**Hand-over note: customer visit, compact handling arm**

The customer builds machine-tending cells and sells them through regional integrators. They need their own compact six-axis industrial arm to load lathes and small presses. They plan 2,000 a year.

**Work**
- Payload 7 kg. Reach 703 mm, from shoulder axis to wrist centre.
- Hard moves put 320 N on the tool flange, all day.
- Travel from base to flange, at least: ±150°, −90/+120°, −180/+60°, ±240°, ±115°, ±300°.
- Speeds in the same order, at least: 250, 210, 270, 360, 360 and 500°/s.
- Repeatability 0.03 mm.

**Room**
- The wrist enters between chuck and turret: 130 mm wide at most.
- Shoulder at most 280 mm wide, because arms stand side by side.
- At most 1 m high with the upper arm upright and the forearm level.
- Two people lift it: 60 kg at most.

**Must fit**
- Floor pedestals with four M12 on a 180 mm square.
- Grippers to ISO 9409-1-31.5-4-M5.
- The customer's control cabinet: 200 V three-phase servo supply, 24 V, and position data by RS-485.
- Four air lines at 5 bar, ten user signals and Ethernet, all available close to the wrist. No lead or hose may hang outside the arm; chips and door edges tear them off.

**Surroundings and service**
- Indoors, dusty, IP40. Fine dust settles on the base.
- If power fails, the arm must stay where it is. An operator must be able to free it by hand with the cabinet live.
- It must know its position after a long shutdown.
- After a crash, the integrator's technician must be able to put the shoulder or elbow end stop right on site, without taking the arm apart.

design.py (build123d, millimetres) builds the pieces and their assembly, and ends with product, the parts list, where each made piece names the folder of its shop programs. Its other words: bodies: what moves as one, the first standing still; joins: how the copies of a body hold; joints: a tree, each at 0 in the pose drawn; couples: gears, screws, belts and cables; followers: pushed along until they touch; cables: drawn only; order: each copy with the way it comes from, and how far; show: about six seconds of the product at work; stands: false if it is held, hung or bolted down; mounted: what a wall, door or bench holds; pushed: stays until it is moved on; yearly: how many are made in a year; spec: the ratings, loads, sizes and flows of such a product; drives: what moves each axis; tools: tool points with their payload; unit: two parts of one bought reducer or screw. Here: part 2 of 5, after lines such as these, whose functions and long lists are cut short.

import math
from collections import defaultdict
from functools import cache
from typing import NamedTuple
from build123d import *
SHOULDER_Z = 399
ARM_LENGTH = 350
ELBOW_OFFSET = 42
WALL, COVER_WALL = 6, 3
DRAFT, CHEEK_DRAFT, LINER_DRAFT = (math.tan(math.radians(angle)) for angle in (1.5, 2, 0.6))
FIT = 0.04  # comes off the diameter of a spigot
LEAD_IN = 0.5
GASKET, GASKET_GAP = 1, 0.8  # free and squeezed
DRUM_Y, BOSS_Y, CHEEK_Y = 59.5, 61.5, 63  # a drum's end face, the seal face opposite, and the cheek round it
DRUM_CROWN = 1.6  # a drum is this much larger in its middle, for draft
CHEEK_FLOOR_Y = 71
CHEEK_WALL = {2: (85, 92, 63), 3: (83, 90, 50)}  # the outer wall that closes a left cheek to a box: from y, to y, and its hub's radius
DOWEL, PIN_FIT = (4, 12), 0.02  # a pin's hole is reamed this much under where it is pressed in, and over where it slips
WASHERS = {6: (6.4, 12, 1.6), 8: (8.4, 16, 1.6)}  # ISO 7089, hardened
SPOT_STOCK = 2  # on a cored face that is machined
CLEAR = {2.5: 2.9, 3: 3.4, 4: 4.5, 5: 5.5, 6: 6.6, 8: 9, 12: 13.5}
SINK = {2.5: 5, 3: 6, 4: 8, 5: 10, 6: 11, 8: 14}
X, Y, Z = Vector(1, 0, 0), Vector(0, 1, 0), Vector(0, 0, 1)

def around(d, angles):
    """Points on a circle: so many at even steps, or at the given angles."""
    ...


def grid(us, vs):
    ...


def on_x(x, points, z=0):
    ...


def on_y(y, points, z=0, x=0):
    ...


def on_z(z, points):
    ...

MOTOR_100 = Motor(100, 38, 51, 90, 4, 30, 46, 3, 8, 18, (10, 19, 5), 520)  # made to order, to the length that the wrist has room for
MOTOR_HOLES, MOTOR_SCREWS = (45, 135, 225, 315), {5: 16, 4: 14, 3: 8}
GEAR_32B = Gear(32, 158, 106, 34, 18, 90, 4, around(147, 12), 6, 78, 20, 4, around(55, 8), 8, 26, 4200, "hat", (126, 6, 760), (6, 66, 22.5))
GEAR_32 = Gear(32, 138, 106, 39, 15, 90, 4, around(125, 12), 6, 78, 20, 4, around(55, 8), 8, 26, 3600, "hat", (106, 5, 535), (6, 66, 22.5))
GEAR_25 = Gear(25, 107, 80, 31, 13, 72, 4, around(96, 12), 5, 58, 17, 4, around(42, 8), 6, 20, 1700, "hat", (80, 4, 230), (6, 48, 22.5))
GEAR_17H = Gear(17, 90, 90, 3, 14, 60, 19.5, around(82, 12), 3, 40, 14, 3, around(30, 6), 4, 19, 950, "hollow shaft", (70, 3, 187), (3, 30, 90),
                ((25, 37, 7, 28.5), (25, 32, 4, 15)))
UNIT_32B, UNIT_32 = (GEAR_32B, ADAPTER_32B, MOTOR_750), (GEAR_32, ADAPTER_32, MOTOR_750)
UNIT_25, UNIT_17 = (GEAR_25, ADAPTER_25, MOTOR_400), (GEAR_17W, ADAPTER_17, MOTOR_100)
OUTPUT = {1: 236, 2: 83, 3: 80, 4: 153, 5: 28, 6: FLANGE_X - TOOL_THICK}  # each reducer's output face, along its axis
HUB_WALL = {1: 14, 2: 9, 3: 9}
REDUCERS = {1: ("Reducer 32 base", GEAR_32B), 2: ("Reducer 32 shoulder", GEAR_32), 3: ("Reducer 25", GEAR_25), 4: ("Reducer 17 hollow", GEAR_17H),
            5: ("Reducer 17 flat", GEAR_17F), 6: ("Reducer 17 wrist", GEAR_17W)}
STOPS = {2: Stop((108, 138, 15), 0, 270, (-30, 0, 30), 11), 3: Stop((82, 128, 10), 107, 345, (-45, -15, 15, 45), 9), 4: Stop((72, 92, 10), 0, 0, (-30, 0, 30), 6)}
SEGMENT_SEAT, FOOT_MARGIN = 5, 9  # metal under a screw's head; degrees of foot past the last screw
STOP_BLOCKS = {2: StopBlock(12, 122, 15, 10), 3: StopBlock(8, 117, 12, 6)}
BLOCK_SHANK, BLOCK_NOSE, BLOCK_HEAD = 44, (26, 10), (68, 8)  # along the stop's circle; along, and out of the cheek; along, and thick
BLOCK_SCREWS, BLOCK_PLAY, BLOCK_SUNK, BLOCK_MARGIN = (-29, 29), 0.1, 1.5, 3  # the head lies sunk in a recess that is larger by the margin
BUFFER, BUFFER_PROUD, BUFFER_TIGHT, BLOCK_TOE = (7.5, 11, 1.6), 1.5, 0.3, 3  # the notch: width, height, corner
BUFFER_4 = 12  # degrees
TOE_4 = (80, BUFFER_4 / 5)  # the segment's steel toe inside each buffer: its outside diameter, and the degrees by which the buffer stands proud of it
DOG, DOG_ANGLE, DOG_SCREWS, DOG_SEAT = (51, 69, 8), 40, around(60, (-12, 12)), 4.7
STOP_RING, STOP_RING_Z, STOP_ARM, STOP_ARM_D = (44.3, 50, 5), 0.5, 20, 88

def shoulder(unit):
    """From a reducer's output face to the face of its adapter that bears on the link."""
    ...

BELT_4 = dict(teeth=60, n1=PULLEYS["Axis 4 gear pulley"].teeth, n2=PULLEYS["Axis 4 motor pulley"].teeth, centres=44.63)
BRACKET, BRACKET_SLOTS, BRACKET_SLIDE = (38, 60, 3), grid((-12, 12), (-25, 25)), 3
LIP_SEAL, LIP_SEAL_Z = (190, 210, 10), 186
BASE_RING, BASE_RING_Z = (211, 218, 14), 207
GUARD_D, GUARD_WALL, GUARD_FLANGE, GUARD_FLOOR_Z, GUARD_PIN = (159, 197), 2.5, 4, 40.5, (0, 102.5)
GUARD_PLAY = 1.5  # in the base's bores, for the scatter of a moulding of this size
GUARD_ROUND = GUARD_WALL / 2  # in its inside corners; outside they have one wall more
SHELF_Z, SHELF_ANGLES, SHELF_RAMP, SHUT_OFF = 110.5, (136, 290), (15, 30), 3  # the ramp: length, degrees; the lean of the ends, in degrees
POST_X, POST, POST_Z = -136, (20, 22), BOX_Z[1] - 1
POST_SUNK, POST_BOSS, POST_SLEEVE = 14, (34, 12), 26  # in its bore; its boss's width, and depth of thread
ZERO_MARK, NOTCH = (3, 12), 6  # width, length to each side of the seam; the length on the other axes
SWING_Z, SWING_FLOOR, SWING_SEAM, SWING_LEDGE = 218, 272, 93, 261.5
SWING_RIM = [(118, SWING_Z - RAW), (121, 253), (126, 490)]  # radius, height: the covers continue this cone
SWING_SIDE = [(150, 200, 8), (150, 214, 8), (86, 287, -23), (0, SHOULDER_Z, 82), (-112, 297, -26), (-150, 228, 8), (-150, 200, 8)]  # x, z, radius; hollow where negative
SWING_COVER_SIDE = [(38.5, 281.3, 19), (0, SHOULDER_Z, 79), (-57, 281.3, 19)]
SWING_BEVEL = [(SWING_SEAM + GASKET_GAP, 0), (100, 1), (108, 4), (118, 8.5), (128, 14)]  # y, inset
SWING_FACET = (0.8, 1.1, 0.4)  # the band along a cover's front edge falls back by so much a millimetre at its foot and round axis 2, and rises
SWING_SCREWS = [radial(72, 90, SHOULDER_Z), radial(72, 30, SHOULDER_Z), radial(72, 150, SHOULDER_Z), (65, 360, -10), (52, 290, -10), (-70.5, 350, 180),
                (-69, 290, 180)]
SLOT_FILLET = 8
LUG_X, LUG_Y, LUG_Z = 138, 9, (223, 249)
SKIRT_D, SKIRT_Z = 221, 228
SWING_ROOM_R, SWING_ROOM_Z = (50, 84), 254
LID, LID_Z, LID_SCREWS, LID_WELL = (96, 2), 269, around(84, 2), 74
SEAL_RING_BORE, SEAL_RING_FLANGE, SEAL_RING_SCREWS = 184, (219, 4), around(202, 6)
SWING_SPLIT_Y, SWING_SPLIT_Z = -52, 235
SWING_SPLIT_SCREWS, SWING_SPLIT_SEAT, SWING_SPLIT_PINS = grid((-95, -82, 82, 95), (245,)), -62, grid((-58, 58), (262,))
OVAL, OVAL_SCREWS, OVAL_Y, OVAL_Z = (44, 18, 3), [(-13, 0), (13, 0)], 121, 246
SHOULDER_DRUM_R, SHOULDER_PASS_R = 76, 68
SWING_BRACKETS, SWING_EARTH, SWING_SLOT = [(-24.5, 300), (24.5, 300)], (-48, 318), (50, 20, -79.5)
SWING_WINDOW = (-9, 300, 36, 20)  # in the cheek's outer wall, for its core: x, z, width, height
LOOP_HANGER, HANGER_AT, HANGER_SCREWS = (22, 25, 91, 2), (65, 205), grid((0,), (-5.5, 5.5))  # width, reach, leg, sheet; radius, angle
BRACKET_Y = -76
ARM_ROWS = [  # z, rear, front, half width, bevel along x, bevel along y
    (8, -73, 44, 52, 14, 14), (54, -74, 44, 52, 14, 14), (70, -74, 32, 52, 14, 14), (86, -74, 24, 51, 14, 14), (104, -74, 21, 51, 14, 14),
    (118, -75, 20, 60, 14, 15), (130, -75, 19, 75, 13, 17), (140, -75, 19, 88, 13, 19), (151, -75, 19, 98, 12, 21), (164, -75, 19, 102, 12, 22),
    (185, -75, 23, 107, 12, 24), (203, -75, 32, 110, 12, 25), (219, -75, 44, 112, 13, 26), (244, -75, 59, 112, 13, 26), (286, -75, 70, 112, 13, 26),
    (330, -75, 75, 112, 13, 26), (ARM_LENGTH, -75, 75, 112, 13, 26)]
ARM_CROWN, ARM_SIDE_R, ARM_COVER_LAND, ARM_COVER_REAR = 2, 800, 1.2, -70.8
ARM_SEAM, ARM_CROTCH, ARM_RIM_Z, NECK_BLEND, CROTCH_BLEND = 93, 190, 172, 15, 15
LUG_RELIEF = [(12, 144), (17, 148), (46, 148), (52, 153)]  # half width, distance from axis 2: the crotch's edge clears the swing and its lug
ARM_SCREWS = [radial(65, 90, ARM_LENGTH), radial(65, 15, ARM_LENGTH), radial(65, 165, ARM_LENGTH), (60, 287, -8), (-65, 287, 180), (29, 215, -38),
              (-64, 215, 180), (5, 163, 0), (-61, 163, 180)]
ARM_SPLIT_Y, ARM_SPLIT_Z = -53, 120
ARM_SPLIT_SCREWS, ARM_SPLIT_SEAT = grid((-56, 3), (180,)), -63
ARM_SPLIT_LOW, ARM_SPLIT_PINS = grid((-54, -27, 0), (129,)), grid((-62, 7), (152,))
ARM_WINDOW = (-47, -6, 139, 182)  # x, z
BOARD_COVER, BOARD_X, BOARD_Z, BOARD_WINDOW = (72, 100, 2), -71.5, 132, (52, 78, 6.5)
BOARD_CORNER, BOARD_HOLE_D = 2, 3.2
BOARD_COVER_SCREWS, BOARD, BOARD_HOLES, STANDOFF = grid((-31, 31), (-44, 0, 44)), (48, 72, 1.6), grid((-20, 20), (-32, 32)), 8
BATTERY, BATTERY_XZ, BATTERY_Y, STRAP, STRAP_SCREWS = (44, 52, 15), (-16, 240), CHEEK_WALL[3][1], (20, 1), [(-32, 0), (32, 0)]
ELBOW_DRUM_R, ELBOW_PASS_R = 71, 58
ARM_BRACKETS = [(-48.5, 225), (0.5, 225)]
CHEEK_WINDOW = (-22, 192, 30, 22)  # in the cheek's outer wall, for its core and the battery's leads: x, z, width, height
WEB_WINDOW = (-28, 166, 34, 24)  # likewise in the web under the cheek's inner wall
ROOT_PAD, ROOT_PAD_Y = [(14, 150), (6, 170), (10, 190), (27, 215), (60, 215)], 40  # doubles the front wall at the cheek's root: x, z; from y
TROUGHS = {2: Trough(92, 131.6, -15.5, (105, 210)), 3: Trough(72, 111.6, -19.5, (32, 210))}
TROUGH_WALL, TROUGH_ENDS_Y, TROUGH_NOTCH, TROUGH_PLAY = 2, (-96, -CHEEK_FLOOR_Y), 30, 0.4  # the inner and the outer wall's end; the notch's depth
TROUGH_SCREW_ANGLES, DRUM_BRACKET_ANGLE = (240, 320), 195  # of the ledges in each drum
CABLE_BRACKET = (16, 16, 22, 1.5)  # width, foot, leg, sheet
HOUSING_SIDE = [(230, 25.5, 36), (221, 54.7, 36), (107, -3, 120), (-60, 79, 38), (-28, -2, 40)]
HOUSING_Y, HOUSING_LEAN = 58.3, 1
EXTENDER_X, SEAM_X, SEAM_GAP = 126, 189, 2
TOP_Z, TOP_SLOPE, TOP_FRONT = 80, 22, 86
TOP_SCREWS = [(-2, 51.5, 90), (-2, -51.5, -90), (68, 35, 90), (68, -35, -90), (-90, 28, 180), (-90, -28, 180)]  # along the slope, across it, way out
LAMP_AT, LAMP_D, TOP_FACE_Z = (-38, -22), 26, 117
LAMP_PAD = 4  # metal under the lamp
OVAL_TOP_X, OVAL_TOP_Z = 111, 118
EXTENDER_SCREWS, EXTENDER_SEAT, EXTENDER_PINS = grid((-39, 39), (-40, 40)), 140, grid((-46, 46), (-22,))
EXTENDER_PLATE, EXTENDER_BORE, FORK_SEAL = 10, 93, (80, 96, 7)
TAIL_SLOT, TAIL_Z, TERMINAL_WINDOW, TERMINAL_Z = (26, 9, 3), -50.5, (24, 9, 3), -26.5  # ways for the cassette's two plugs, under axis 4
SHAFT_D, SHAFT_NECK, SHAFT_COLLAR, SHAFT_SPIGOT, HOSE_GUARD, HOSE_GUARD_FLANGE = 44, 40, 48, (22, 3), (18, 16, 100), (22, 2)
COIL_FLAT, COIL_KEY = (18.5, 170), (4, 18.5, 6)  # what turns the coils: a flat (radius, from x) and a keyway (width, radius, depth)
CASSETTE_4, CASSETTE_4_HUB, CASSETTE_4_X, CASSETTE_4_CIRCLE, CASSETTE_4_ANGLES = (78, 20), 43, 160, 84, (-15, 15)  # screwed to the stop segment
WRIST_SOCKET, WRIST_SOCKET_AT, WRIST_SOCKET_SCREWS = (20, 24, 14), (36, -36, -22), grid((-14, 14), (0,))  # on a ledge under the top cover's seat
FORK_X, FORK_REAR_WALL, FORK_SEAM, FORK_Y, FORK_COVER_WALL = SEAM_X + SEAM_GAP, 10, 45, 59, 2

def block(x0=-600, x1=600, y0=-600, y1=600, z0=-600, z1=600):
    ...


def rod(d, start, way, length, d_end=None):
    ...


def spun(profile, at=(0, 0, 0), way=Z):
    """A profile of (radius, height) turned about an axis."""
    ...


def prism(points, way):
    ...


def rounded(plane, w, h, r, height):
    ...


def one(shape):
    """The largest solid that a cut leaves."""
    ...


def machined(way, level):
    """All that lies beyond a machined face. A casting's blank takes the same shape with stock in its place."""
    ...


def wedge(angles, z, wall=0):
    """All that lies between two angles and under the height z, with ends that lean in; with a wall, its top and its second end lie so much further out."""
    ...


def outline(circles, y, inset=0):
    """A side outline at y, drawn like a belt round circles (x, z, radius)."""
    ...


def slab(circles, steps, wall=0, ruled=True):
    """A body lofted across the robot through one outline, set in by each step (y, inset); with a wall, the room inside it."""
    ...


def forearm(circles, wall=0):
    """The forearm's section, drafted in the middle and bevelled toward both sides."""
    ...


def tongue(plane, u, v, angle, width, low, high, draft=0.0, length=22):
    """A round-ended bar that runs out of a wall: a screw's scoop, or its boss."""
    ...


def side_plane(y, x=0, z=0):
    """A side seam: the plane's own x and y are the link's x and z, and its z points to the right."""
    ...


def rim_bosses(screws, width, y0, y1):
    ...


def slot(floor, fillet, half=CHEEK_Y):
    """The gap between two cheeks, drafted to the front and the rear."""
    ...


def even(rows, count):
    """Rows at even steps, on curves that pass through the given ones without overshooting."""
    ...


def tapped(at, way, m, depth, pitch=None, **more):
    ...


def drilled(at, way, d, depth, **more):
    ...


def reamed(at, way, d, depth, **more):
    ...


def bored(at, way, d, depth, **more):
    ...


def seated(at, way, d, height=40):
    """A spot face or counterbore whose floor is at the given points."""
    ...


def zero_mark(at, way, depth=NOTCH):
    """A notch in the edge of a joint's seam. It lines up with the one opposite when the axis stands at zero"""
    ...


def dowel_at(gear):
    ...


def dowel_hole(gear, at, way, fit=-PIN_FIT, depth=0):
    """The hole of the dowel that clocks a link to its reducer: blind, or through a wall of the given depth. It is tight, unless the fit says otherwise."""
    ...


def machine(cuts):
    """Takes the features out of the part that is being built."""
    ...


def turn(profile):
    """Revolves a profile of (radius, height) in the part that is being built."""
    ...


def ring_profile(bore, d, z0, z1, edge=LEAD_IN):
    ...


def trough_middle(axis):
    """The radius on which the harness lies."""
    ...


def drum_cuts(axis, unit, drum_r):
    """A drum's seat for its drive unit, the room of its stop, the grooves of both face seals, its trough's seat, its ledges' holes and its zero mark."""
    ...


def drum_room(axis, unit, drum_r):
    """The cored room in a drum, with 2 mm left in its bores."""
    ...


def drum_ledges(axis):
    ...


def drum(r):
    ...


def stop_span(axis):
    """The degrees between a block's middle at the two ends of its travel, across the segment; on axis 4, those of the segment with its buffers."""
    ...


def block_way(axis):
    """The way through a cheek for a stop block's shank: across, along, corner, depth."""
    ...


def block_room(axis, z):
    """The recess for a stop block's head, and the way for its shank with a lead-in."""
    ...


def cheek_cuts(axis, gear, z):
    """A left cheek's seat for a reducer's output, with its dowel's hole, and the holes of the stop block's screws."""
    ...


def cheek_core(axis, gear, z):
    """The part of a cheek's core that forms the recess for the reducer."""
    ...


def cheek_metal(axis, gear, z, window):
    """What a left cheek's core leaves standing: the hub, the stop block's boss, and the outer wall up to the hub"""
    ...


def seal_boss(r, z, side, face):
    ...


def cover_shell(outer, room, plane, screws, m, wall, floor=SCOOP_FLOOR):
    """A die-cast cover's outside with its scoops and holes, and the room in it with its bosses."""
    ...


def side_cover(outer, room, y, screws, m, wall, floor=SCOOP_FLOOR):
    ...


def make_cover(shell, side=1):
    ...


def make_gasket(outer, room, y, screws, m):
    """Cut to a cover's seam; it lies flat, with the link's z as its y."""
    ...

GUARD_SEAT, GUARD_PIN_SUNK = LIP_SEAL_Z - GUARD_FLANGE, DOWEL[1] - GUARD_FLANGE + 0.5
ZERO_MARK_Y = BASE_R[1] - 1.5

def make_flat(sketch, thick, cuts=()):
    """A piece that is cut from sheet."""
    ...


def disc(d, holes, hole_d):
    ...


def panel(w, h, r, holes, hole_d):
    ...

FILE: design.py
BASE_RING_PROFILE = ring_profile(BASE_RING[0], BASE_RING[1] + 0.1, 0, BASE_RING[2])  # pressed in
POST_R, POST_SEAT = (POST[0] - FIT) / 2, POST[1] - 9
POST_PROFILE = [(CLEAR[8] / 2, -POST_SUNK), (POST_R - LEAD_IN, -POST_SUNK), (POST_R, LEAD_IN - POST_SUNK), (POST_R, POST[1] - 1), (POST_R - 1, POST[1]),
                (SINK[8] / 2, POST[1]), (SINK[8] / 2, POST_SEAT), (CLEAR[8] / 2, POST_SEAT)]


def make_turned(profile, cuts=()):
    with BuildPart() as piece:
        turn(profile)
        machine(cuts)
    return piece.part


def make_base_ring():
    return make_turned(BASE_RING_PROFILE)


def round_guard(solid, mouth, across, along):
    """Rounds the step from the shelf to the end wall, and then every corner of the floors; the open end, which faces the given way, keeps its edges."""
    def floors(body):
        low = [face for face in body.faces().filter_by(GeomType.PLANE) if face.center().Z < GUARD_SEAT - 1]
        return dict.fromkeys(edge for face in low for edge in face.edges()), max(low, key=lambda face: face.normal_at().dot(mouth)).edges()

    steps = [edge for edge in floors(solid)[0] if edge.geom_type == GeomType.LINE and edge.center().Z > SHELF_Z - GUARD_WALL - 1]
    solid = solid.fillet(across, steps)
    edges, end = floors(solid)
    return solid.fillet(along, [edge for edge in edges if edge not in end and (edge.geom_type != GeomType.LINE or edge.center().Z < GUARD_FLOOR_Z + 1)])


def cable_guard_shell():
    """The cable guard's outside, and the channel in it. A notch in its flange sits on a dowel."""
    (a, b), wall, top, rim = (d / 2 for d in GUARD_D), GUARD_WALL, LIP_SEAL_Z, (LIP_SEAL[1] - GUARD_PLAY) / 2
    floor, lean = GUARD_FLOOR_Z, (top - GUARD_FLOOR_Z) * LINER_DRAFT
    outside = [(a, top), (a + lean, floor - wall), (b - lean, floor - wall), (b, GUARD_SEAT), (rim - 0.1, GUARD_SEAT), (rim, top)]
    channel = [(a + 1, top), (a + wall, top - 3), (a + wall + lean, floor), (b - wall - lean, floor), (b - wall, top - wall), (b, top)]
    start, slope = X.rotate(Axis.Z, SHELF_ANGLES[0] + 90), math.radians(SHELF_RAMP[1])
    ramp = Z * math.cos(slope) - start * math.sin(slope)
    level = ramp.dot(start * SHELF_RAMP[0] + Z * SHELF_Z)
    under, over = (wedge(SHELF_ANGLES, SHELF_Z - wall, more) - machined(ramp, level - wall + more) for more in (0, wall))
    notch = tongue(Plane.XY, *GUARD_PIN, 90, DOWEL[0] + 0.4, GUARD_SEAT, top, -DRAFT)
    body = spun(outside)
    body = body.fillet(GUARD_ROUND, [body.edges().filter_by(GeomType.CIRCLE).filter_by_position(Axis.Z, GUARD_SEAT, GUARD_SEAT).sort_by(SortBy.RADIUS)[0]])
    return (round_guard(one(body.cut(under, notch)), start, GUARD_ROUND, GUARD_ROUND + wall),
            round_guard(one(spun(channel) - over), start, GUARD_ROUND + wall, GUARD_ROUND))


def make_cable_guard():
    return make_cover(cable_guard_shell())


def make_stop_post():
    return make_turned(POST_PROFILE)


# ================================================================ end stops of axes 2 to 4, each drawn about its axis
def sector(bore, d, degrees, short=0):
    """A piece of a ring, with its middle on x. Its ends may stand short of the two radii, and parallel to them."""
    apex = short / math.sin(math.radians(degrees / 2))
    with BuildSketch() as sketch:
        Circle(d / 2)
        Circle(bore / 2, mode=Mode.SUBTRACT)
        Polygon((apex, 0), *((apex + x, y) for x, y in around(3 * d, (-degrees / 2, 0, degrees / 2))), align=None, mode=Mode.INTERSECT)
    return sketch.sketch


def segment_bolts(axis, middle=0):
    return around(2 * math.hypot(*REDUCERS[axis][1].bolts[0]), [middle + angle for angle in STOPS[axis].bolts])


def segment_sketch(axis):
    stop = STOPS[axis]
    with BuildSketch() as sketch:
        add(sector(*stop.segment[:2], *((stop_span(axis), BLOCK_NOSE[0] / 2) if axis in STOP_BLOCKS else (stop_span(axis) - 2 * BUFFER_4,))))
        if stop.foot:
            add(sector(stop.segment[0], stop.foot, 2 * (stop.bolts[-1] + FOOT_MARGIN)))
        if axis not in STOP_BLOCKS:
            add(sector(stop.segment[0], TOE_4[0], stop_span(axis) - 2 * TOE_4[1]))
    return sketch.sketch


def segment_cuts(axis):
    seats, thick = on_z(SEGMENT_SEAT, segment_bolts(axis)), STOPS[axis].segment[2]
    cassette = [tapped(on_z(thick, around(CASSETTE_4_CIRCLE, CASSETTE_4_ANGLES)), Z, 3, 6.5)] * (axis == 4)
    return [seated(seats, Z, STOPS[axis].sink, thick - SEGMENT_SEAT), drilled(seats, Z, CLEAR[REDUCERS[axis][1].bolt], SEGMENT_SEAT), *cassette]


def make_stop_segment(axis):
    return make_flat(segment_sketch(axis), STOPS[axis].segment[2], segment_cuts(axis))


def make_stop_buffer(axis):
    if axis in STOP_BLOCKS:
        width, height, corner = BUFFER
        return make_flat(RectangleRounded(width, height + BUFFER_TIGHT, corner), STOP_BLOCKS[axis].buffer)
    _, d, thick = STOPS[axis].segment
    return make_flat(sector(TOE_4[0] + 1, d, BUFFER_4), thick)


# A stop block is drawn from the side, with its head standing on y = 0.
def block_length(axis):
    return block_way(axis)[3] + BLOCK_NOSE[1]


def block_shank(axis):
    across, along, corner, _ = block_way(axis)
    return along - BLOCK_PLAY, across - BLOCK_PLAY, corner


def buffer_places(axis):
    width, height, _ = BUFFER
    return [(side * (BLOCK_NOSE[0] / 2 + BUFFER_PROUD - width / 2), BLOCK_TOE + height / 2 - block_length(axis)) for side in (1, -1)]


def block_sketch(axis, stock=0):
    """Head, shank and nose, with the buffers' notches."""
    tip, step = -block_length(axis) - stock, BLOCK_NOSE[1] - block_length(axis) - stock
    nose, shank, head = BLOCK_NOSE[0] / 2 + stock, BLOCK_SHANK / 2 + stock, BLOCK_HEAD[0] / 2
    half = [(nose, tip), (nose, step), (shank, step), (shank, -stock), (head, -stock), (head, BLOCK_HEAD[1])]
    with BuildSketch() as sketch:
        Polygon(*half, *((-x, y) for x, y in half[::-1]), align=None)
        with Locations(buffer_places(axis)):
            RectangleRounded(*BUFFER, mode=Mode.SUBTRACT)
    return sketch.sketch


BLOCK_CUTS = [drilled([X * along for along in BLOCK_SCREWS], -Y, CLEAR[4], BLOCK_HEAD[1])]


def make_stop_block(axis):
    shank = rounded(side_plane(0), *block_shank(axis), block_length(axis))
    with BuildPart() as piece:
        extrude(block_sketch(axis), STOP_BLOCKS[axis].plate / 2, both=True)
        add(block(y1=0) - shank, mode=Mode.SUBTRACT)
        machine(BLOCK_CUTS)
    return piece.part


DOG_DOWEL = [(math.hypot(*DOG_SCREWS[0]), 0)]
DOG_CUTS = [seated(on_z(DOG_SEAT, DOG_SCREWS), Z, SINK[3], DOG[2] - DOG_SEAT), drilled(on_z(DOG_SEAT, DOG_SCREWS), Z, CLEAR[3], DOG_SEAT),
            dowel_hole(GEAR_17H, on_z(DOG[2], DOG_DOWEL), Z, depth=DOG[2])]


def dog_sketch():
    return sector(*DOG[:2], DOG_ANGLE)


def make_stop_dog():
    return make_flat(dog_sketch(), DOG[2], DOG_CUTS)


def make_stop_ring():
    bore, d, thick = STOP_RING
    with BuildSketch() as sketch:
        Circle(d / 2)
        Circle(bore / 2, mode=Mode.SUBTRACT)
        add(sector(d - 2, STOP_ARM_D, STOP_ARM))
    return make_flat(sketch.sketch, thick)


# ================================================================ swing
SEAL_RING_TOP = SKIRT_Z - GASKET_GAP
SEAL_RING_UNDER = SEAL_RING_TOP - SEAL_RING_FLANGE[1]
SEAL_RING_PROFILE = [(SEAL_RING_BORE / 2 + 1, LIP_SEAL_Z - 1), (LIP_SEAL[0] / 2 - 0.8, LIP_SEAL_Z - 1), (LIP_SEAL[0] / 2, LIP_SEAL_Z + 1.5),
                     (LIP_SEAL[0] / 2, SEAL_RING_UNDER),
                     (SEAL_RING_FLANGE[0] / 2, SEAL_RING_UNDER), (SEAL_RING_FLANGE[0] / 2, SEAL_RING_TOP), (SEAL_RING_BORE / 2 + 1, SEAL_RING_TOP),
                     (SEAL_RING_BORE / 2, SEAL_RING_TOP - 1), (SEAL_RING_BORE / 2, LIP_SEAL_Z)]
SEAL_RING_CUTS = [drilled(on_z(SEAL_RING_TOP, SEAL_RING_SCREWS), Z, CLEAR[3], SEAL_RING_FLANGE[1])]
SWING_HUB_Z = OUTPUT[1] - GEAR_32B.proud + 1
SWING_SEAT_Z = OUTPUT[1] + HUB_WALL[1]
HANGER_WAY = X.rotate(Axis.Z, HANGER_AT[1])
HANGER_PLANE = Plane(HANGER_WAY * HANGER_AT[0] + Z * SWING_HUB_Z, x_dir=HANGER_WAY, z_dir=-Z)
HANGER_HOLES = [HANGER_PLANE.from_local_coords(at) for at in HANGER_SCREWS]


def oval_cuts(side):
    return [tapped(on_y(side * OVAL_Y, OVAL_SCREWS, OVAL_Z), side * Y, 4, 7)]

SWING_CUTS = [
    bored((0, 0, SWING_Z), -Z, SKIRT_D, SKIRT_Z - SWING_Z), seated([Vector(0, 0, SWING_HUB_Z)], -Z, SEAL_RING_BORE - 2, 5),
    bored((0, 0, SWING_HUB_Z), -Z, GEAR_32B.out_d + FIT, OUTPUT[1] - SWING_HUB_Z, fit=True),
    drilled(on_z(OUTPUT[1], GEAR_32B.out_bolts), -Z, CLEAR[8], HUB_WALL[1]), tapped(on_z(SKIRT_Z, SEAL_RING_SCREWS), -Z, 3, 6),
    dowel_hole(GEAR_32B, on_z(OUTPUT[1], dowel_at(GEAR_32B)), -Z), tapped(HANGER_HOLES, -Z, 4, 9.5),
    seated(on_z(SWING_SEAT_Z, GEAR_32B.out_bolts), Z, WASHERS[8][1] + 1, SPOT_STOCK + 1),
    zero_mark((-SWING_SIDE[3][2] + 1.5, CHEEK_Y + 1, SHOULDER_Z), -Y), *cheek_cuts(2, GEAR_32, SHOULDER_Z),
    tapped(on_y(SWING_SEAM, SWING_SCREWS), Y, 4, 8.5), *oval_cuts(1),
    reamed(on_y(SWING_SPLIT_Y, SWING_SPLIT_PINS), -Y, DOWEL[0] - PIN_FIT, 7)]
SWING_MARK_PLANE, SWING_MARK = side_plane(ZERO_MARK_Y + 7, 0, SWING_Z), (ZERO_MARK[0], 2 * ZERO_MARK[1] - 6, 1.49, 3.5)
SWING_JIG = [tapped(on_z(LID_Z, LID_SCREWS), Z, 4, 7.5), tapped(on_y(SWING_SPLIT_Y, SWING_SPLIT_SCREWS), -Y, 5, 11.5)]
SWING_HOUSING_CUTS = [
    seated(on_y(SWING_SPLIT_SEAT, SWING_SPLIT_SCREWS), -Y, SINK[5]),
    drilled(on_y(SWING_SPLIT_SEAT, SWING_SPLIT_SCREWS), -Y, CLEAR[5], SWING_SPLIT_Y - SWING_SPLIT_SEAT),
    reamed(on_y(SWING_SPLIT_Y, SWING_SPLIT_PINS), Y, DOWEL[0] + PIN_FIT, 6), tapped(on_y(-SWING_SEAM, SWING_SCREWS), -Y, 4, 8.5), *oval_cuts(-1),
    tapped(on_y(BRACKET_Y, [*SWING_BRACKETS, SWING_EARTH]), -Y, 4, 8)]


def swing_cone(wall=0):
    return spun([(0, SWING_RIM[0][1]), *((r - wall, z) for r, z in SWING_RIM), (0, SWING_RIM[-1][1])])


@cache
def swing_skin():
    """Rim, sloping shoulders and both cheeks, with the pads of the oval plates."""
    body = slab(SWING_SIDE, [(-130, 3.4), (0, 0), (130, 3.4)]) & swing_cone()
    pads = [rounded(Plane((0, side * 112, OVAL_Z), x_dir=X, z_dir=side * Y), OVAL[0] + 2, OVAL[1] + 1, OVAL[1] / 2, OVAL_Y - 112) for side in (1, -1)]
    return one((body - slot(SWING_FLOOR, SLOT_FILLET)).fuse(*pads))


def swing_pocket(side):
    """The room in a cheek, open toward its cover"""
    pocket = slab(SWING_COVER_SIDE, [(side * CHEEK_FLOOR_Y, 0), (side * 112, 0)], WALL)
    return one(pocket.cut(*rim_bosses(SWING_SCREWS, 12, side * 60, side * 120)))


def swing_body(face=machined):
    with BuildPart() as swing:
        add(swing_skin())
        add(seal_boss(SHOULDER_DRUM_R, SHOULDER_Z, 1, face))
        add(Solid.make_loft([Wire.make_polygon(on_x(x, [(-y, low), (y, low), (y, high), (-y, high)])) for x, y, low, high in (
            (68, LUG_Y + 5, LUG_Z[0] - 2, LUG_Z[1] + 2), (LUG_X, LUG_Y, LUG_Z[0], LUG_Z[1]))], True))
        add([face(-Z, -SWING_Z), face(Y, SWING_SEAM) & face(Z, SWING_LEDGE), face(-Y, -SWING_SPLIT_Y) & face(Z, SWING_SPLIT_Z)], mode=Mode.SUBTRACT)
    return one(swing.part)


def swing_rooms():
    """The cored rooms under the floor and in the left cheek"""
    (hub, outer), mouth, bore, seat = SWING_ROOM_R, SKIRT_D / 2 - 2, GEAR_32B.out_bore / 2, SWING_SEAT_Z + SPOT_STOCK
    wide = SEAL_RING_BORE / 2
    under = spun([(0, SWING_Z - 22), (mouth, SWING_Z - 22), (mouth, SKIRT_Z - 2), (wide, SKIRT_Z - 2), (wide, SWING_SPLIT_Z + 1), (outer, SWING_SPLIT_Z + 5),
                  (outer, SWING_ROOM_Z - 4), (outer - 4, SWING_ROOM_Z), (hub + 4, SWING_ROOM_Z),
                  (hub, SWING_ROOM_Z - 4), (hub, SWING_HUB_Z - 2), (bore, SWING_HUB_Z - 2), (bore, seat), (LID_WELL / 2, seat),
                  (LID_WELL / 2, LID_Z),
                  (LID[0] / 2 + 0.5, LID_Z), (LID[0] / 2 + 0.5, LID_Z + 20), (0, LID_Z + 20)])
    boss = rounded(HANGER_PLANE.offset(SPOT_STOCK), 2 * (HANGER_AT[0] - hub) + 4, LOOP_HANGER[0], 9, -30) & rod(2 * outer - 8, Z * SWING_Z, Z, 60)
    return [under - boss, one(swing_pocket(1).cut(*cheek_metal(2, GEAR_32, SHOULDER_Z, SWING_WINDOW)).fuse(cheek_core(2, GEAR_32, SHOULDER_Z)))]


def make_swing():
    with BuildPart() as swing:
        add(swing_body())
        add(swing_rooms(), mode=Mode.SUBTRACT)
        machine(SWING_CUTS + SWING_JIG)
        add([rounded(SWING_MARK_PLANE, *SWING_MARK), *block_room(2, SHOULDER_Z)], mode=Mode.SUBTRACT)
    return swing.part


def swing_housing_body(face=machined):
    with BuildPart() as housing:
        add(swing_skin())
        add(seal_boss(SHOULDER_DRUM_R, SHOULDER_Z, -1, face))
        add([face(Y, SWING_SPLIT_Y), face(-Z, -SWING_SPLIT_Z - 0.5), face(-Y, SWING_SEAM) & face(Z, SWING_LEDGE)], mode=Mode.SUBTRACT)
    return one(housing.part)


def bracket_bosses(places):
    return [rod(20, at, Y, 12) for at in on_y(BRACKET_Y, places)]


def swing_housing_room():
    with BuildPart() as room:
        add(swing_pocket(-1).cut(*bracket_bosses([*SWING_BRACKETS, SWING_EARTH])))
        add(rod(2 * SHOULDER_PASS_R, (0, -BOSS_Y + 18, SHOULDER_Z), -Y, 36))
        add(rod(SEAL_RING_BORE, (0, 0, SWING_SPLIT_Z - 18), Z, SWING_ROOM_Z - SWING_SPLIT_Z + 19) & block(y1=SWING_SPLIT_Y - WALL))
        add(rounded(Plane((0, SWING_SLOT[2], SWING_SPLIT_Z - 10)), *SWING_SLOT[:2], 4, 60))
    return room.part


def make_swing_cable_housing():
    with BuildPart() as housing:
        add(swing_housing_body())
        add(swing_housing_room(), mode=Mode.SUBTRACT)
        machine(SWING_HOUSING_CUTS)
    return housing.part


@cache
def swing_cover_skin(wall=0):
    """Bevelled round its edge, with a wider band at the front, crowned by the rim's cone, and cut off above the ledge."""
    steps = [(SWING_BEVEL[0][0] - 4, -0.2), *SWING_BEVEL[1:]]
    (x0, z, r), top, (x1, _, _) = SWING_COVER_SIDE
    wires = [outline([(x0, z - inset + 0.04 * (y - steps[0][0]), r), top, (x1, z - inset + 0.04 * (y - steps[0][0]), r)], y, inset + wall)
             for y, inset in steps]
    (low, high, lift), seam = SWING_FACET, SWING_BEVEL[0][0]
    facet = [outline([(x0 - low * out + 1, z - 30, r), (1 - high * out, top[1] + lift * out, top[2]), (-130, 500, 20), (-130, 250, 20)], seam + out, 1.4 * wall)
             for out in (-5, 36)]
    return one(Solid.make_loft(wires) & swing_cone(wall) & Solid.make_loft(facet, True))


@cache
def swing_cover_shell():
    y = SWING_SEAM + GASKET_GAP
    return side_cover(swing_cover_skin() & block(y0=y), swing_cover_skin(COVER_WALL), y, SWING_SCREWS, 4, COVER_WALL)


def make_swing_cover_left():
    return make_cover(swing_cover_shell())


def make_swing_cover_right():
    return make_cover(swing_cover_shell(), -1)


def make_swing_gasket():
    return make_gasket(swing_cover_skin(), swing_pocket(1), SWING_SEAM + GASKET_GAP, SWING_SCREWS, 4)


def make_sealing_ring():
    return make_turned(SEAL_RING_PROFILE, SEAL_RING_CUTS)


def make_swing_lid():
    return make_flat(disc(LID[0], LID_SCREWS, CLEAR[4]), LID[1])


def make_lid_gasket():
    return make_flat(disc(LID[0], LID_SCREWS, CLEAR[4]) - Face(Wire.make_circle(LID_WELL / 2)), GASKET)


def make_ring_gasket():
    return make_flat(disc(SEAL_RING_FLANGE[0], SEAL_RING_SCREWS, CLEAR[3]) - Face(Wire.make_circle(SEAL_RING_BORE / 2 + 1)), GASKET)


def make_oval_plate():
    return make_flat(panel(*OVAL[:2], OVAL[1] / 2 - 0.5, OVAL_SCREWS, CLEAR[4]), OVAL[2])


# ================================================================ lower arm
def arm_edges(z, rear, front, half, along, across):
    """One section of the arm as ten arcs, from the left side's crest round the front: crowned faces with soft bevels between them."""
    def side(x):
        return half - x * x / (2 * ARM_SIDE_R) - abs(x) * DRAFT / 2

    def quarter(x):
        way = math.copysign(1, x)
        a, b = Vector(x - way * along, side(x - way * along), z), Vector(x - way * ARM_CROWN, half - across, z)
        bulge = (a + b) / 2 + Vector(way * (a.Y - b.Y), abs(b.X - a.X), 0) * 0.1
        return [(Vector(0, half, z), Vector(a.X / 2, side(a.X / 2), z), a), (a, bulge, b)]

    def flipped(arcs):
        return [[Vector(p.X, -p.Y, p.Z) for p in arc[::-1]] for arc in arcs[::-1]]

    halves = [[*quarter(x), (quarter(x)[1][2], Vector(x, 0, z), flipped(quarter(x))[0][0]), *flipped(quarter(x))] for x in (front, rear)]
    return [Edge.make_bezier(a, mid * 2 - (a + b) / 2, b) for a, mid, b in [*halves[0], *(arc[::-1] for arc in halves[1][::-1])]]


@cache
def arm_skin(wall=0):
    """Neck, flare and cheeks in one loft, closed round the elbow; with a wall, the room inside."""
    rows, laid = even(ARM_ROWS, 30), []
    for k, (z, rear, front, half, along, across) in enumerate(rows):
        before, after = rows[max(k - 1, 0)], rows[min(k + 1, len(rows) - 1)]
        lean = [math.hypot(1, (after[i] - before[i]) / (after[0] - before[0])) for i in (2, 3)]
        laid.append((z, rear + wall, front - wall * lean[0], half - wall * lean[1], along - wall * 0.3, across - wall * 0.3))
    front = arm_edges(*laid[-1])[:5]
    crest = Face(Wire([*front, Edge.make_line(front[-1] @ 1, front[0] @ 0)]))
    end = Solid.revolve(crest, 180, Axis((0, 0, ARM_LENGTH), -Y))
    return one(Solid.make_loft([Wire(arm_edges(*row)) for row in laid]).fuse(end))


@cache
def arm_fork():
    return one(arm_skin() - slot(ARM_CROTCH, CROTCH_BLEND))


def arm_pocket(side):
    """The room in a cheek, open toward its cover"""
    y = sorted((side * 66, side * 130))
    rim = sorted((side * (ARM_SEAM - 7), side * 130))
    room = arm_skin(WALL) - block(y0=rim[0], y1=rim[1], z1=ARM_RIM_Z)
    return one(room.cut(*rim_bosses(ARM_SCREWS[:-2], 12, *y)))


ARM_CUTS = [
    *drum_cuts(2, UNIT_32, SHOULDER_DRUM_R + DRUM_CROWN), *cheek_cuts(3, GEAR_25, ARM_LENGTH), tapped(on_y(ARM_SEAM, ARM_SCREWS), Y, 4, 8.5),
    tapped(on_y(BATTERY_Y, STRAP_SCREWS, BATTERY_XZ[1], BATTERY_XZ[0]), Y, 3, BATTERY_Y - CHEEK_WALL[3][0], through=True),
    zero_mark((ARM_ROWS[-1][1] + 1, CHEEK_Y + 1, ARM_LENGTH), -Y),
    tapped(on_y(ARM_SPLIT_Y, ARM_SPLIT_SCREWS + ARM_SPLIT_LOW), -Y, 5, 11.5), reamed(on_y(ARM_SPLIT_Y, ARM_SPLIT_PINS), -Y, DOWEL[0] - PIN_FIT, 7),
    tapped(on_x(BOARD_X, BOARD_COVER_SCREWS, BOARD_Z), -X, 3, 7)]
ARM_HOUSING_CUTS = [
    seated(on_y(ARM_SPLIT_SEAT, ARM_SPLIT_SCREWS + ARM_SPLIT_LOW), -Y, SINK[5], 30),
    drilled(on_y(ARM_SPLIT_SEAT, ARM_SPLIT_SCREWS + ARM_SPLIT_LOW), -Y, CLEAR[5], ARM_SPLIT_Y - ARM_SPLIT_SEAT),
    reamed(on_y(ARM_SPLIT_Y, ARM_SPLIT_PINS), Y, DOWEL[0] + PIN_FIT, 6), tapped(on_y(-ARM_SEAM, ARM_SCREWS), -Y, 4, 8.5),
    tapped(on_y(BRACKET_Y, ARM_BRACKETS), -Y, 4, 8)]
BOARD_RECESS = (BOARD_COVER[0] + 1, BOARD_COVER[1] + 1, 6.5)
BOARD_PLANE = Plane((BOARD_X, 0, BOARD_Z), x_dir=Y, z_dir=X)


def crotch_edge(half):
    """A bar along the front edge of the crotch, from half of its section."""
    return prism(on_x(-135, [*half, *((-y, r) for y, r in half[::-1])]), X * 36).rotate(Axis.Y, 45)


def arm_body(face=machined):
    with BuildPart() as arm:
        add(arm_fork())
        add([face(Y, ARM_SEAM), face(-Y, -ARM_SPLIT_Y) & face(Z, ARM_SPLIT_Z - 0.5)], mode=Mode.SUBTRACT)
        add(drum(SHOULDER_DRUM_R + DRUM_CROWN).cut(face(Y, DRUM_Y), face(-Y, DRUM_Y)))
        fillet([edge for edge in arm.edges(Select.NEW) if (edge @ 0.5).X > 18], NECK_BLEND)
        add(seal_boss(ELBOW_DRUM_R, ARM_LENGTH, 1, face))
        add(crotch_edge(LUG_RELIEF), mode=Mode.SUBTRACT)
    return one(arm.part)


def arm_window(y0, y1):
    x0, x1, z0, z1 = ARM_WINDOW
    return rounded(side_plane(y1, (x0 + x1) / 2, (z0 + z1) / 2), x1 - x0, z1 - z0, 10, y1 - y0)


def cheek_root():
    """What carries the left cheek into the neck: a web that takes its inner wall on down to the flare, and a pad behind the front wall"""
    x, z, w, h = WEB_WINDOW
    window = rounded(side_plane(CHEEK_FLOOR_Y + 1, x, z), w, h, h / 2 - 1, CHEEK_FLOOR_Y - CHEEK_Y + 2)
    web = block(y0=CHEEK_Y, y1=CHEEK_FLOOR_Y, z0=ARM_SPLIT_Z, z1=ARM_CROTCH) - window
    return [web, prism(on_y(ROOT_PAD_Y, ROOT_PAD), Y * (CHEEK_WALL[3][0] + 1 - ROOT_PAD_Y))]


def arm_room():
    """One core runs from the drum through the neck into the left cheek"""
    with BuildPart() as room:
        add(arm_pocket(1))
        add([block(y1=CHEEK_FLOOR_Y, z0=ARM_CROTCH - 7), block(y1=ARM_SPLIT_Y + 15, z0=ARM_SPLIT_Z - 6)], mode=Mode.SUBTRACT)
        add(cheek_metal(3, GEAR_25, ARM_LENGTH, CHEEK_WINDOW), mode=Mode.SUBTRACT)
        add(cheek_root(), mode=Mode.SUBTRACT)
        add(crotch_edge([(20, LUG_RELIEF[0][1] - 5), (26, LUG_RELIEF[1][1])]), mode=Mode.SUBTRACT)
        add([block(x1=BOARD_X + 10, y0=-40, y1=40, z0=BOARD_Z - 52), rod(2 * SHOULDER_DRUM_R + 2, Y * (OUTPUT[2] - shoulder(UNIT_32) - 14), Y, 60),
             block(z1=30)], mode=Mode.SUBTRACT)
        x, z, end = *BATTERY_XZ, BATTERY[1] / 2 + 0.6
        add([block(x - 14, x + 14, BATTERY_Y - 1, ARM_SEAM - 0.5, rib, rib + 4) for rib in (z + end, z - end - 4)], mode=Mode.SUBTRACT)
        add([drum_room(2, UNIT_32, SHOULDER_DRUM_R + DRUM_CROWN), cheek_core(3, GEAR_25, ARM_LENGTH), arm_window(ARM_SPLIT_Y - 20, -30)])
        add(drum_ledges(2), mode=Mode.SUBTRACT)
    return one(room.part)


def make_lower_arm():
    with BuildPart() as arm:
        add(arm_body())
        add(arm_room(), mode=Mode.SUBTRACT)
        add([rounded(BOARD_PLANE, *BOARD_RECESS, -5), rounded(BOARD_PLANE.offset(-1), *BOARD_WINDOW, 12)], mode=Mode.SUBTRACT)
        machine(ARM_CUTS)
        add(block_room(3, ARM_LENGTH), mode=Mode.SUBTRACT)
    return arm.part


def arm_housing_body(face=machined):
    with BuildPart() as housing:
        add(arm_fork())
        add([face(Y, ARM_SPLIT_Y), face(-Y, ARM_SEAM), face(-Z, -ARM_SPLIT_Z)], mode=Mode.SUBTRACT)
        add(seal_boss(ELBOW_DRUM_R, ARM_LENGTH, -1, face))
    return one(housing.part)


def arm_housing_room():
    with BuildPart() as room:
        add(arm_pocket(-1))
        add([block(y0=-CHEEK_FLOOR_Y, z0=ARM_CROTCH - 7), block(y0=ARM_SPLIT_SEAT + 0.5 - 2), block(z1=ARM_WINDOW[2] - 1), *bracket_bosses(ARM_BRACKETS)],
            mode=Mode.SUBTRACT)
        add([arm_window(ARM_SPLIT_SEAT - 4, ARM_SPLIT_Y + 20), rod(2 * ELBOW_PASS_R, (0, -BOSS_Y + 18, ARM_LENGTH), -Y, 36)])
    return one(room.part)


def make_arm_cable_housing():
    with BuildPart() as housing:
        add(arm_housing_body())
        add(arm_housing_room(), mode=Mode.SUBTRACT)
        machine(ARM_HOUSING_CUTS)
    return housing.part


@cache
def arm_cover_skin():
    """A square land runs round its rim, where the flare would end in a knife edge, and is straight at the rear for the gate"""
    y = ARM_SEAM + GASKET_GAP + ARM_COVER_LAND
    crown = one(arm_skin() & block(x0=ARM_COVER_REAR, y0=y))
    return one(crown.fuse(Solid.extrude(crown.faces().filter_by(Plane.XZ).sort_by(Axis.Y)[0], -Y * (ARM_COVER_LAND + 1))))


@cache
def arm_cover_shell():
    y = ARM_SEAM + GASKET_GAP
    return side_cover(arm_cover_skin() & block(y0=y), arm_skin(COVER_WALL) & block(y0=y - 3), y, ARM_SCREWS, 4, COVER_WALL, 3)


def make_arm_cover_left():
    return make_cover(arm_cover_shell())


def make_arm_cover_right():
    return make_cover(arm_cover_shell(), -1)


def make_arm_gasket():
    return make_gasket(arm_cover_skin(), arm_pocket(1), ARM_SEAM + GASKET_GAP, ARM_SCREWS, 4)


BOARD_COVER_CUTS = [drilled(on_z(BOARD_COVER[2], BOARD_HOLES), Z, 4.2, BOARD_COVER[2])]  # for the clinch standoffs


def board_cover_sketch():
    return panel(*BOARD_COVER[:2], 6, BOARD_COVER_SCREWS, CLEAR[3])


def make_board_cover():
    return make_flat(board_cover_sketch(), BOARD_COVER[2], BOARD_COVER_CUTS)


def make_board_gasket():
    return make_flat(board_cover_sketch() - RectangleRounded(*BOARD_WINDOW), GASKET)


def make_position_board():
    return make_flat(panel(*BOARD[:2], BOARD_CORNER, BOARD_HOLES, BOARD_HOLE_D), BOARD[2])


def bent(path, thick, width):
    """A strip whose lower face follows the path of (x, z), bent with an inner radius of one thickness."""
    ways = [(Vector(*b) - Vector(*a)).normalized() for a, b in zip(path, path[1:])]
    normals = [Vector(-way.Y, way.X) for way in ways]
    shifts = [normals[0], *(a + b for a, b in zip(normals, normals[1:])), normals[-1]]
    lower, upper = [Vector(*p) for p in path], [Vector(*p) + shift * thick for p, shift in zip(path, shifts)]
    with BuildSketch(Plane.XZ) as section:
        Polygon(*(tuple(p)[:2] for p in lower + upper[::-1]), align=None)
        for k in range(1, len(path) - 1):
            inner, outer = (upper, lower) if ways[k - 1].cross(ways[k]).Z > 0 else (lower, upper)
            for corner, radius in (inner[k], thick), (outer[k], 2 * thick):
                fillet(section.vertices().sort_by_distance(corner)[0], radius)
    extrude(section.sketch, width / 2, both=True)


STRAP_X, STRAP_END = BATTERY[0] / 2 + 0.2, STRAP_SCREWS[1][0] + 5.5
STRAP_PATH = [(-STRAP_END, 0), (-STRAP_X, 0), (-STRAP_X, BATTERY[2]), (STRAP_X, BATTERY[2]), (STRAP_X, 0), (STRAP_END, 0)]
CABLE_BRACKET_PATH = [(-CABLE_BRACKET[1] / 2, 0), (CABLE_BRACKET[1] / 2 + 3, 0), (CABLE_BRACKET[1] / 2 + 3, CABLE_BRACKET[2])]
TIE_HOLES, TIE_HOLE_D = (9, 17), 4
HANGER_PATH = [(-CABLE_BRACKET[1] / 2, 0), (LOOP_HANGER[1], 0), LOOP_HANGER[1:3]]
HANGER_TIES = grid((-6, 6), (LOOP_HANGER[2] - 5,))


def make_battery_strap():
    with BuildPart() as strap:
        bent(STRAP_PATH, STRAP[1], STRAP[0])
        machine([drilled(on_z(STRAP[1], STRAP_SCREWS), Z, CLEAR[3], STRAP[1])])
    return strap.part


def make_cable_bracket():
    width, _, _, thick = CABLE_BRACKET
    with BuildPart() as bracket:
        bent(CABLE_BRACKET_PATH, thick, width)
        machine([drilled([Z * thick], Z, CLEAR[4], thick), drilled(on_x(CABLE_BRACKET_PATH[1][0], grid((0,), TIE_HOLES)), X, TIE_HOLE_D, thick)])
    return bracket.part


def make_loop_hanger():
    """Hangs from the swing; the moving run of the axis 1 loop is tied under its end"""
    width, _, _, thick = LOOP_HANGER
    with BuildPart() as hanger:
        bent(HANGER_PATH, thick, width)
        machine([drilled(on_z(thick, HANGER_SCREWS), Z, CLEAR[4], thick), drilled(on_x(HANGER_PATH[1][0], HANGER_TIES), X, TIE_HOLE_D, thick)])
    return hanger.part


def trough_heights(axis):
    """Of the inner and the outer wall."""
    return [TROUGHS[axis].floor_y - y for y in TROUGH_ENDS_Y]


def trough_screws(axis):
    return around(2 * trough_middle(axis), TROUGH_SCREW_ANGLES)


def trough_shell(axis):
    """A trough's outside, and the channel in it. It stands on its floor, and both walls end in a lead-in"""
    trough, wall, (tip, rim) = TROUGHS[axis], TROUGH_WALL, trough_heights(axis)
    a, b = trough.bore / 2, trough.d / 2
    inner, outer = a + tip * LINER_DRAFT, b - rim * LINER_DRAFT
    waist = (a + wall + (tip - rim) * LINER_DRAFT, rim)
    outside = [(a, tip), (inner, 1.5), (inner + 1.5, 0), (outer - 1.5, 0), (outer, 1.5), (b, rim), waist, (a + wall, tip - 2), (a + 0.8, tip)]
    channel = [waist, (inner + wall, wall + 0.5), (inner + wall + 0.5, wall), (outer - wall - 0.5, wall), (outer - wall, wall + 0.5),
               (b - wall, rim - 2), (b - 0.8, rim)]
    notch, holes = wedge(trough.notch, TROUGH_NOTCH), [rod(CLEAR[4], at, Z, wall) for at in on_z(0, trough_screws(axis))]
    return one(spun(outside).cut(notch, *holes)), one(spun(channel) - notch)


def make_loop_trough(axis):
    return make_cover(trough_shell(axis))


# ================================================================ elbow housing, top cover and extender
TOP_PLANE = Plane((0, 0, TOP_Z), x_dir=X.rotate(Axis.Y, -TOP_SLOPE), z_dir=Z.rotate(Axis.Y, -TOP_SLOPE))
MOTOR_4_Z = ELBOW_OFFSET + BELT_4["centres"]
STANDOFFS_4 = [(v, u) for u, v in BRACKET_SLOTS]


def on_top(height, points):
    return [TOP_PLANE.from_local_coords((u, v, height)) for u, v, *_ in points]


@cache
def housing_skin(wall=0):
    """Its flat sides lean in toward the top, which gives the top cover its draft."""
    half, lean = HOUSING_Y - wall, math.tan(math.radians(HOUSING_LEAN))
    sides = [(side * (half - lean * (z - ELBOW_OFFSET)), z) for side, z in ((1, -70), (1, 140), (-1, 140), (-1, -70))]
    return one(forearm(HOUSING_SIDE, wall) & prism(on_x(-150, sides), X * 450))


SOCKET_PLANE = Plane(TOP_PLANE.location * Pos(WRIST_SOCKET_AT))

HOUSING_CUTS = [
    tapped([SOCKET_PLANE.from_local_coords(at) for at in WRIST_SOCKET_SCREWS], TOP_PLANE.z_dir, 3, WALL + 1, through=True),
    *drum_cuts(3, UNIT_25, ELBOW_DRUM_R + DRUM_CROWN), tapped(on_x(EXTENDER_X, EXTENDER_SCREWS, ELBOW_OFFSET), X, 5, 12.5),
    reamed(on_x(EXTENDER_X, EXTENDER_PINS, ELBOW_OFFSET), X, DOWEL[0] - PIN_FIT, 7), tapped(on_top(0, TOP_SCREWS), TOP_PLANE.z_dir, 4, 8.5)]
HOUSING_JIG = [tapped(on_z(OVAL_TOP_Z, [(OVAL_TOP_X + v, u) for u, v in OVAL_SCREWS]), Z, 4, 7.5, through=True)]


def top_opening(face):
    return face(TOP_PLANE.z_dir, TOP_PLANE.origin.dot(TOP_PLANE.z_dir)) & face(-TOP_PLANE.x_dir, -TOP_PLANE.origin.dot(TOP_PLANE.x_dir) - TOP_FRONT - 0.5)


def housing_body(face=machined):
    with BuildPart() as housing:
        add(housing_skin())
        add([face(X, EXTENDER_X), top_opening(face)], mode=Mode.SUBTRACT)
        add(drum(ELBOW_DRUM_R + DRUM_CROWN).cut(face(Y, DRUM_Y), face(-Y, DRUM_Y)))
        add(rounded(Plane((OVAL_TOP_X, 0, OVAL_TOP_Z), x_dir=Y, z_dir=-Z), OVAL[0] + 2, OVAL[1] + 1, OVAL[1] / 2, 5))
    return one(housing.part)


def housing_room():
    """Open at the front, under the top cover and at both ends of the drum"""
    front = Plane((EXTENDER_X - 18, 0, ELBOW_OFFSET), x_dir=Y, z_dir=X)
    bosses = [tongue(front, y, z, 0 if y > 0 else 180, 13, 0, 60) for y, z in EXTENDER_SCREWS] + [tongue(front, y, z, 0 if y > 0 else 180, 10, 0, 60)
            for y, z in EXTENDER_PINS]
    with BuildPart() as room:
        add(housing_skin(WALL) & block(x1=EXTENDER_X + 20))
        add([TOP_PLANE * block(TOP_SCREWS[2][0], TOP_FRONT + 8, *sorted((side * 26, side * 70)), -WALL, 40) for side in (1, -1)], mode=Mode.SUBTRACT)
        add(rounded(Plane(TOP_PLANE.location * Pos(TOP_FRONT - 21.5, 0, -9)), 40, 54, 3, 22))
        add(rod(2 * ELBOW_DRUM_R - 4, Y * (OUTPUT[3] - shoulder(UNIT_25) - 12), Y, 60), mode=Mode.SUBTRACT)
        add(rod(2 * ELBOW_DRUM_R + 2, -Y * 50, -Y, 20), mode=Mode.SUBTRACT)
        add(drum_room(3, UNIT_25, ELBOW_DRUM_R + DRUM_CROWN))
        add([*drum_ledges(3), rounded(Plane(SOCKET_PLANE.location * Pos(0, -8, 0)), 40, 32, 5, -WALL - 1)], mode=Mode.SUBTRACT)
        add([*bosses, *(tongue(TOP_PLANE, *screw, 12, -12, 50) for screw in TOP_SCREWS)], mode=Mode.SUBTRACT)
    return one(room.part)


def make_elbow_housing():
    with BuildPart() as housing:
        add(housing_body())
        add(housing_room(), mode=Mode.SUBTRACT)
        machine(HOUSING_CUTS + HOUSING_JIG)
    return housing.part


LAMP_Z = TOP_FACE_Z - 1.5
TOP_COVER_CUTS = [seated(on_z(LAMP_Z, [LAMP_AT]), Z, LAMP_D + 1, 4), tapped(on_z(LAMP_Z, [LAMP_AT]), Z, 12, 6, 1, through=True)]


@cache
def top_cover_shell():
    def over(front, low):
        return prism([TOP_PLANE.from_local_coords((u, -80, h)) for u, h in ((-140, low), (front - low * DRAFT, low), (front - 70 * DRAFT, 70), (-140, 70))],
                     Y * 160)

    pad = rod(LAMP_D + 4, (*LAMP_AT, LAMP_Z - LAMP_PAD), Z, 6, LAMP_D + 14)
    return cover_shell(housing_skin() & over(TOP_FRONT, 0), (housing_skin(COVER_WALL) & over(TOP_FRONT - COVER_WALL, -3)) - pad, TOP_PLANE, TOP_SCREWS, 4,
                       COVER_WALL)


def make_top_cover():
    with BuildPart() as cover:
        add(make_cover(top_cover_shell()))
        machine(TOP_COVER_CUTS)
    return cover.part


GEAR_4_SEAT = EXTENDER_X + EXTENDER_PLATE
SEAM_TOP = 58  # over axis 4
EXTENDER_CUTS = [
    tapped(on_x(EXTENDER_X, GEAR_17H.bolts, ELBOW_OFFSET), -X, 3, EXTENDER_PLATE, through=True),
    tapped(on_x(EXTENDER_X, STANDOFFS_4, MOTOR_4_Z), -X, 3, 7), reamed(on_x(EXTENDER_X, EXTENDER_PINS, ELBOW_OFFSET), -X, DOWEL[0] + PIN_FIT, 6),
    bored((SEAM_X, 0, ELBOW_OFFSET), X, FORK_SEAL[1], FORK_SEAL[2] + 1, fit=True),
    bored((SEAM_X - FORK_SEAL[2] - 1, 0, ELBOW_OFFSET), X, EXTENDER_BORE, SEAM_X - FORK_SEAL[2] - 1 - GEAR_4_SEAT),
    bored((GEAR_4_SEAT, 0, ELBOW_OFFSET), X, GEAR_17H.pilot_d + FIT, EXTENDER_PLATE, fit=True),
    seated(on_x(EXTENDER_SEAT, EXTENDER_SCREWS, ELBOW_OFFSET), X, SINK[5], 55),
    drilled(on_x(EXTENDER_X, EXTENDER_SCREWS, ELBOW_OFFSET), -X, CLEAR[5], EXTENDER_SEAT - EXTENDER_X),
    zero_mark((SEAM_X, 0, ELBOW_OFFSET + SEAM_TOP + 0.5), X, NOTCH - 1)]
TAIL_PLANE, TAIL_WAY = Plane((EXTENDER_X, 0, ELBOW_OFFSET + TAIL_Z), x_dir=Y, z_dir=X), (*TAIL_SLOT, EXTENDER_PLATE + SPOT_STOCK + 0.5)


def extender_body(face=machined):
    """A casting of its own, so that the seats of axis 4 can be bored from both ends"""
    return one(housing_skin().cut(face(-X, -EXTENDER_X), face(X, SEAM_X)))


def extender_room():
    """Hollow between its two end plates, round the tubes of four screws"""
    bore, well, front = GEAR_17H.pilot_d / 2 - 2, EXTENDER_BORE / 2 - 2, SEAM_X + 20
    with BuildPart() as room:
        add(housing_skin(WALL) & block(x0=GEAR_4_SEAT + SPOT_STOCK, x1=SEAM_X - FORK_SEAL[2] - 1 - WALL))
        add([rod(SINK[5] + 8, at, X, 70) for at in on_x(EXTENDER_X, EXTENDER_SCREWS, ELBOW_OFFSET)], mode=Mode.SUBTRACT)
        add(spun([(0, EXTENDER_X - 20), (bore, EXTENDER_X - 20), (bore, GEAR_4_SEAT + 8), (well, GEAR_4_SEAT + 8), (well, front), (0, front)], Z * ELBOW_OFFSET, X))
    return one(room.part)


def make_extender():
    with BuildPart() as extender:
        add(extender_body())
        add(extender_room(), mode=Mode.SUBTRACT)
        machine(EXTENDER_CUTS)
        add(rounded(TAIL_PLANE, *TAIL_WAY), mode=Mode.SUBTRACT)
    return extender.part


SHAFT_LENGTH, SHAFT_STEP = FORK_X - OUTPUT[4], STOP_RING_Z + STOP_RING[2] + 0.2
SHAFT_PROFILE = [(HOSE_GUARD_FLANGE[0] / 2 + LEAD_IN, 0), (GEAR_17H.out_d / 2 + FIT / 2, 0), (GEAR_17H.out_d / 2 + FIT / 2, -2), (SHAFT_COLLAR / 2 - LEAD_IN, -2),
                 (SHAFT_COLLAR / 2, -2 + LEAD_IN), (SHAFT_COLLAR / 2, STOP_RING_Z - 0.2), (SHAFT_D / 2, STOP_RING_Z - 0.2),
                 (SHAFT_D / 2, SHAFT_STEP - LEAD_IN), (SHAFT_D / 2 - LEAD_IN, SHAFT_STEP), (SHAFT_NECK / 2, SHAFT_STEP),
                 (SHAFT_NECK / 2, SHAFT_LENGTH - LEAD_IN), (SHAFT_NECK / 2 - LEAD_IN, SHAFT_LENGTH), (SHAFT_SPIGOT[0] / 2 - FIT / 2, SHAFT_LENGTH),
                 (SHAFT_SPIGOT[0] / 2 - FIT / 2, SHAFT_LENGTH + SHAFT_SPIGOT[1] - LEAD_IN), (SHAFT_SPIGOT[0] / 2 - LEAD_IN, SHAFT_LENGTH + SHAFT_SPIGOT[1]),
                 (HOSE_GUARD[1] / 2, SHAFT_LENGTH + SHAFT_SPIGOT[1]), (HOSE_GUARD[1] / 2, HOSE_GUARD_FLANGE[1]),
                 (HOSE_GUARD_FLANGE[0] / 2, HOSE_GUARD_FLANGE[1]), (HOSE_GUARD_FLANGE[0] / 2, LEAD_IN)]
SHAFT_CUTS = [drilled(on_z(SHAFT_LENGTH, GEAR_17H.out_bolts), Z, CLEAR[4], SHAFT_LENGTH),
              dowel_hole(GEAR_17H, on_z(SHAFT_LENGTH, dowel_at(GEAR_17H)), Z), dowel_hole(GEAR_17H, on_z(0, dowel_at(GEAR_17H)), -Z)]
# The guard keeps the hoses off the reducer's fast hollow shaft; its flange is shut in between the reducer's output and the drive shaft.
HOSE_GUARD_PROFILE = [(HOSE_GUARD[1] / 2 + 0.4, HOSE_GUARD[2] - OUTPUT[4]), (HOSE_GUARD[0] / 2, HOSE_GUARD[2] - OUTPUT[4]), (HOSE_GUARD[0] / 2, 0),
                      (HOSE_GUARD_FLANGE[0] / 2 - 0.05, 0),
                      (HOSE_GUARD_FLANGE[0] / 2 - 0.05, HOSE_GUARD_FLANGE[1]), (HOSE_GUARD[1] / 2, HOSE_GUARD_FLANGE[1]),
                      (HOSE_GUARD[1] / 2, HOSE_GUARD[2] - OUTPUT[4] + 0.8)]
BRACKET_CUTS = [tapped(on_z(BRACKET[2], around(MOTOR_100.pcd, MOTOR_HOLES)), Z, 3, BRACKET[2], through=True)]


def make_drive_shaft():
    with BuildPart() as shaft:
        turn(SHAFT_PROFILE)
        add(block(y1=-COIL_FLAT[0], z0=COIL_FLAT[1] - OUTPUT[4]), mode=Mode.SUBTRACT)
        machine(SHAFT_CUTS)
    return shaft.part


def make_hose_guard():
    return make_turned(HOSE_GUARD_PROFILE)


def bracket_sketch():
    with BuildSketch() as sketch:
        RectangleRounded(*BRACKET[:2], 3)
        Circle(MOTOR_100.pilot / 2 + 0.1, mode=Mode.SUBTRACT)
        with Locations(BRACKET_SLOTS):
            SlotCenterToCenter(BRACKET_SLIDE, CLEAR[3], mode=Mode.SUBTRACT)
    return sketch.sketch


def make_motor_bracket():
    return make_flat(bracket_sketch(), BRACKET[2], BRACKET_CUTS)
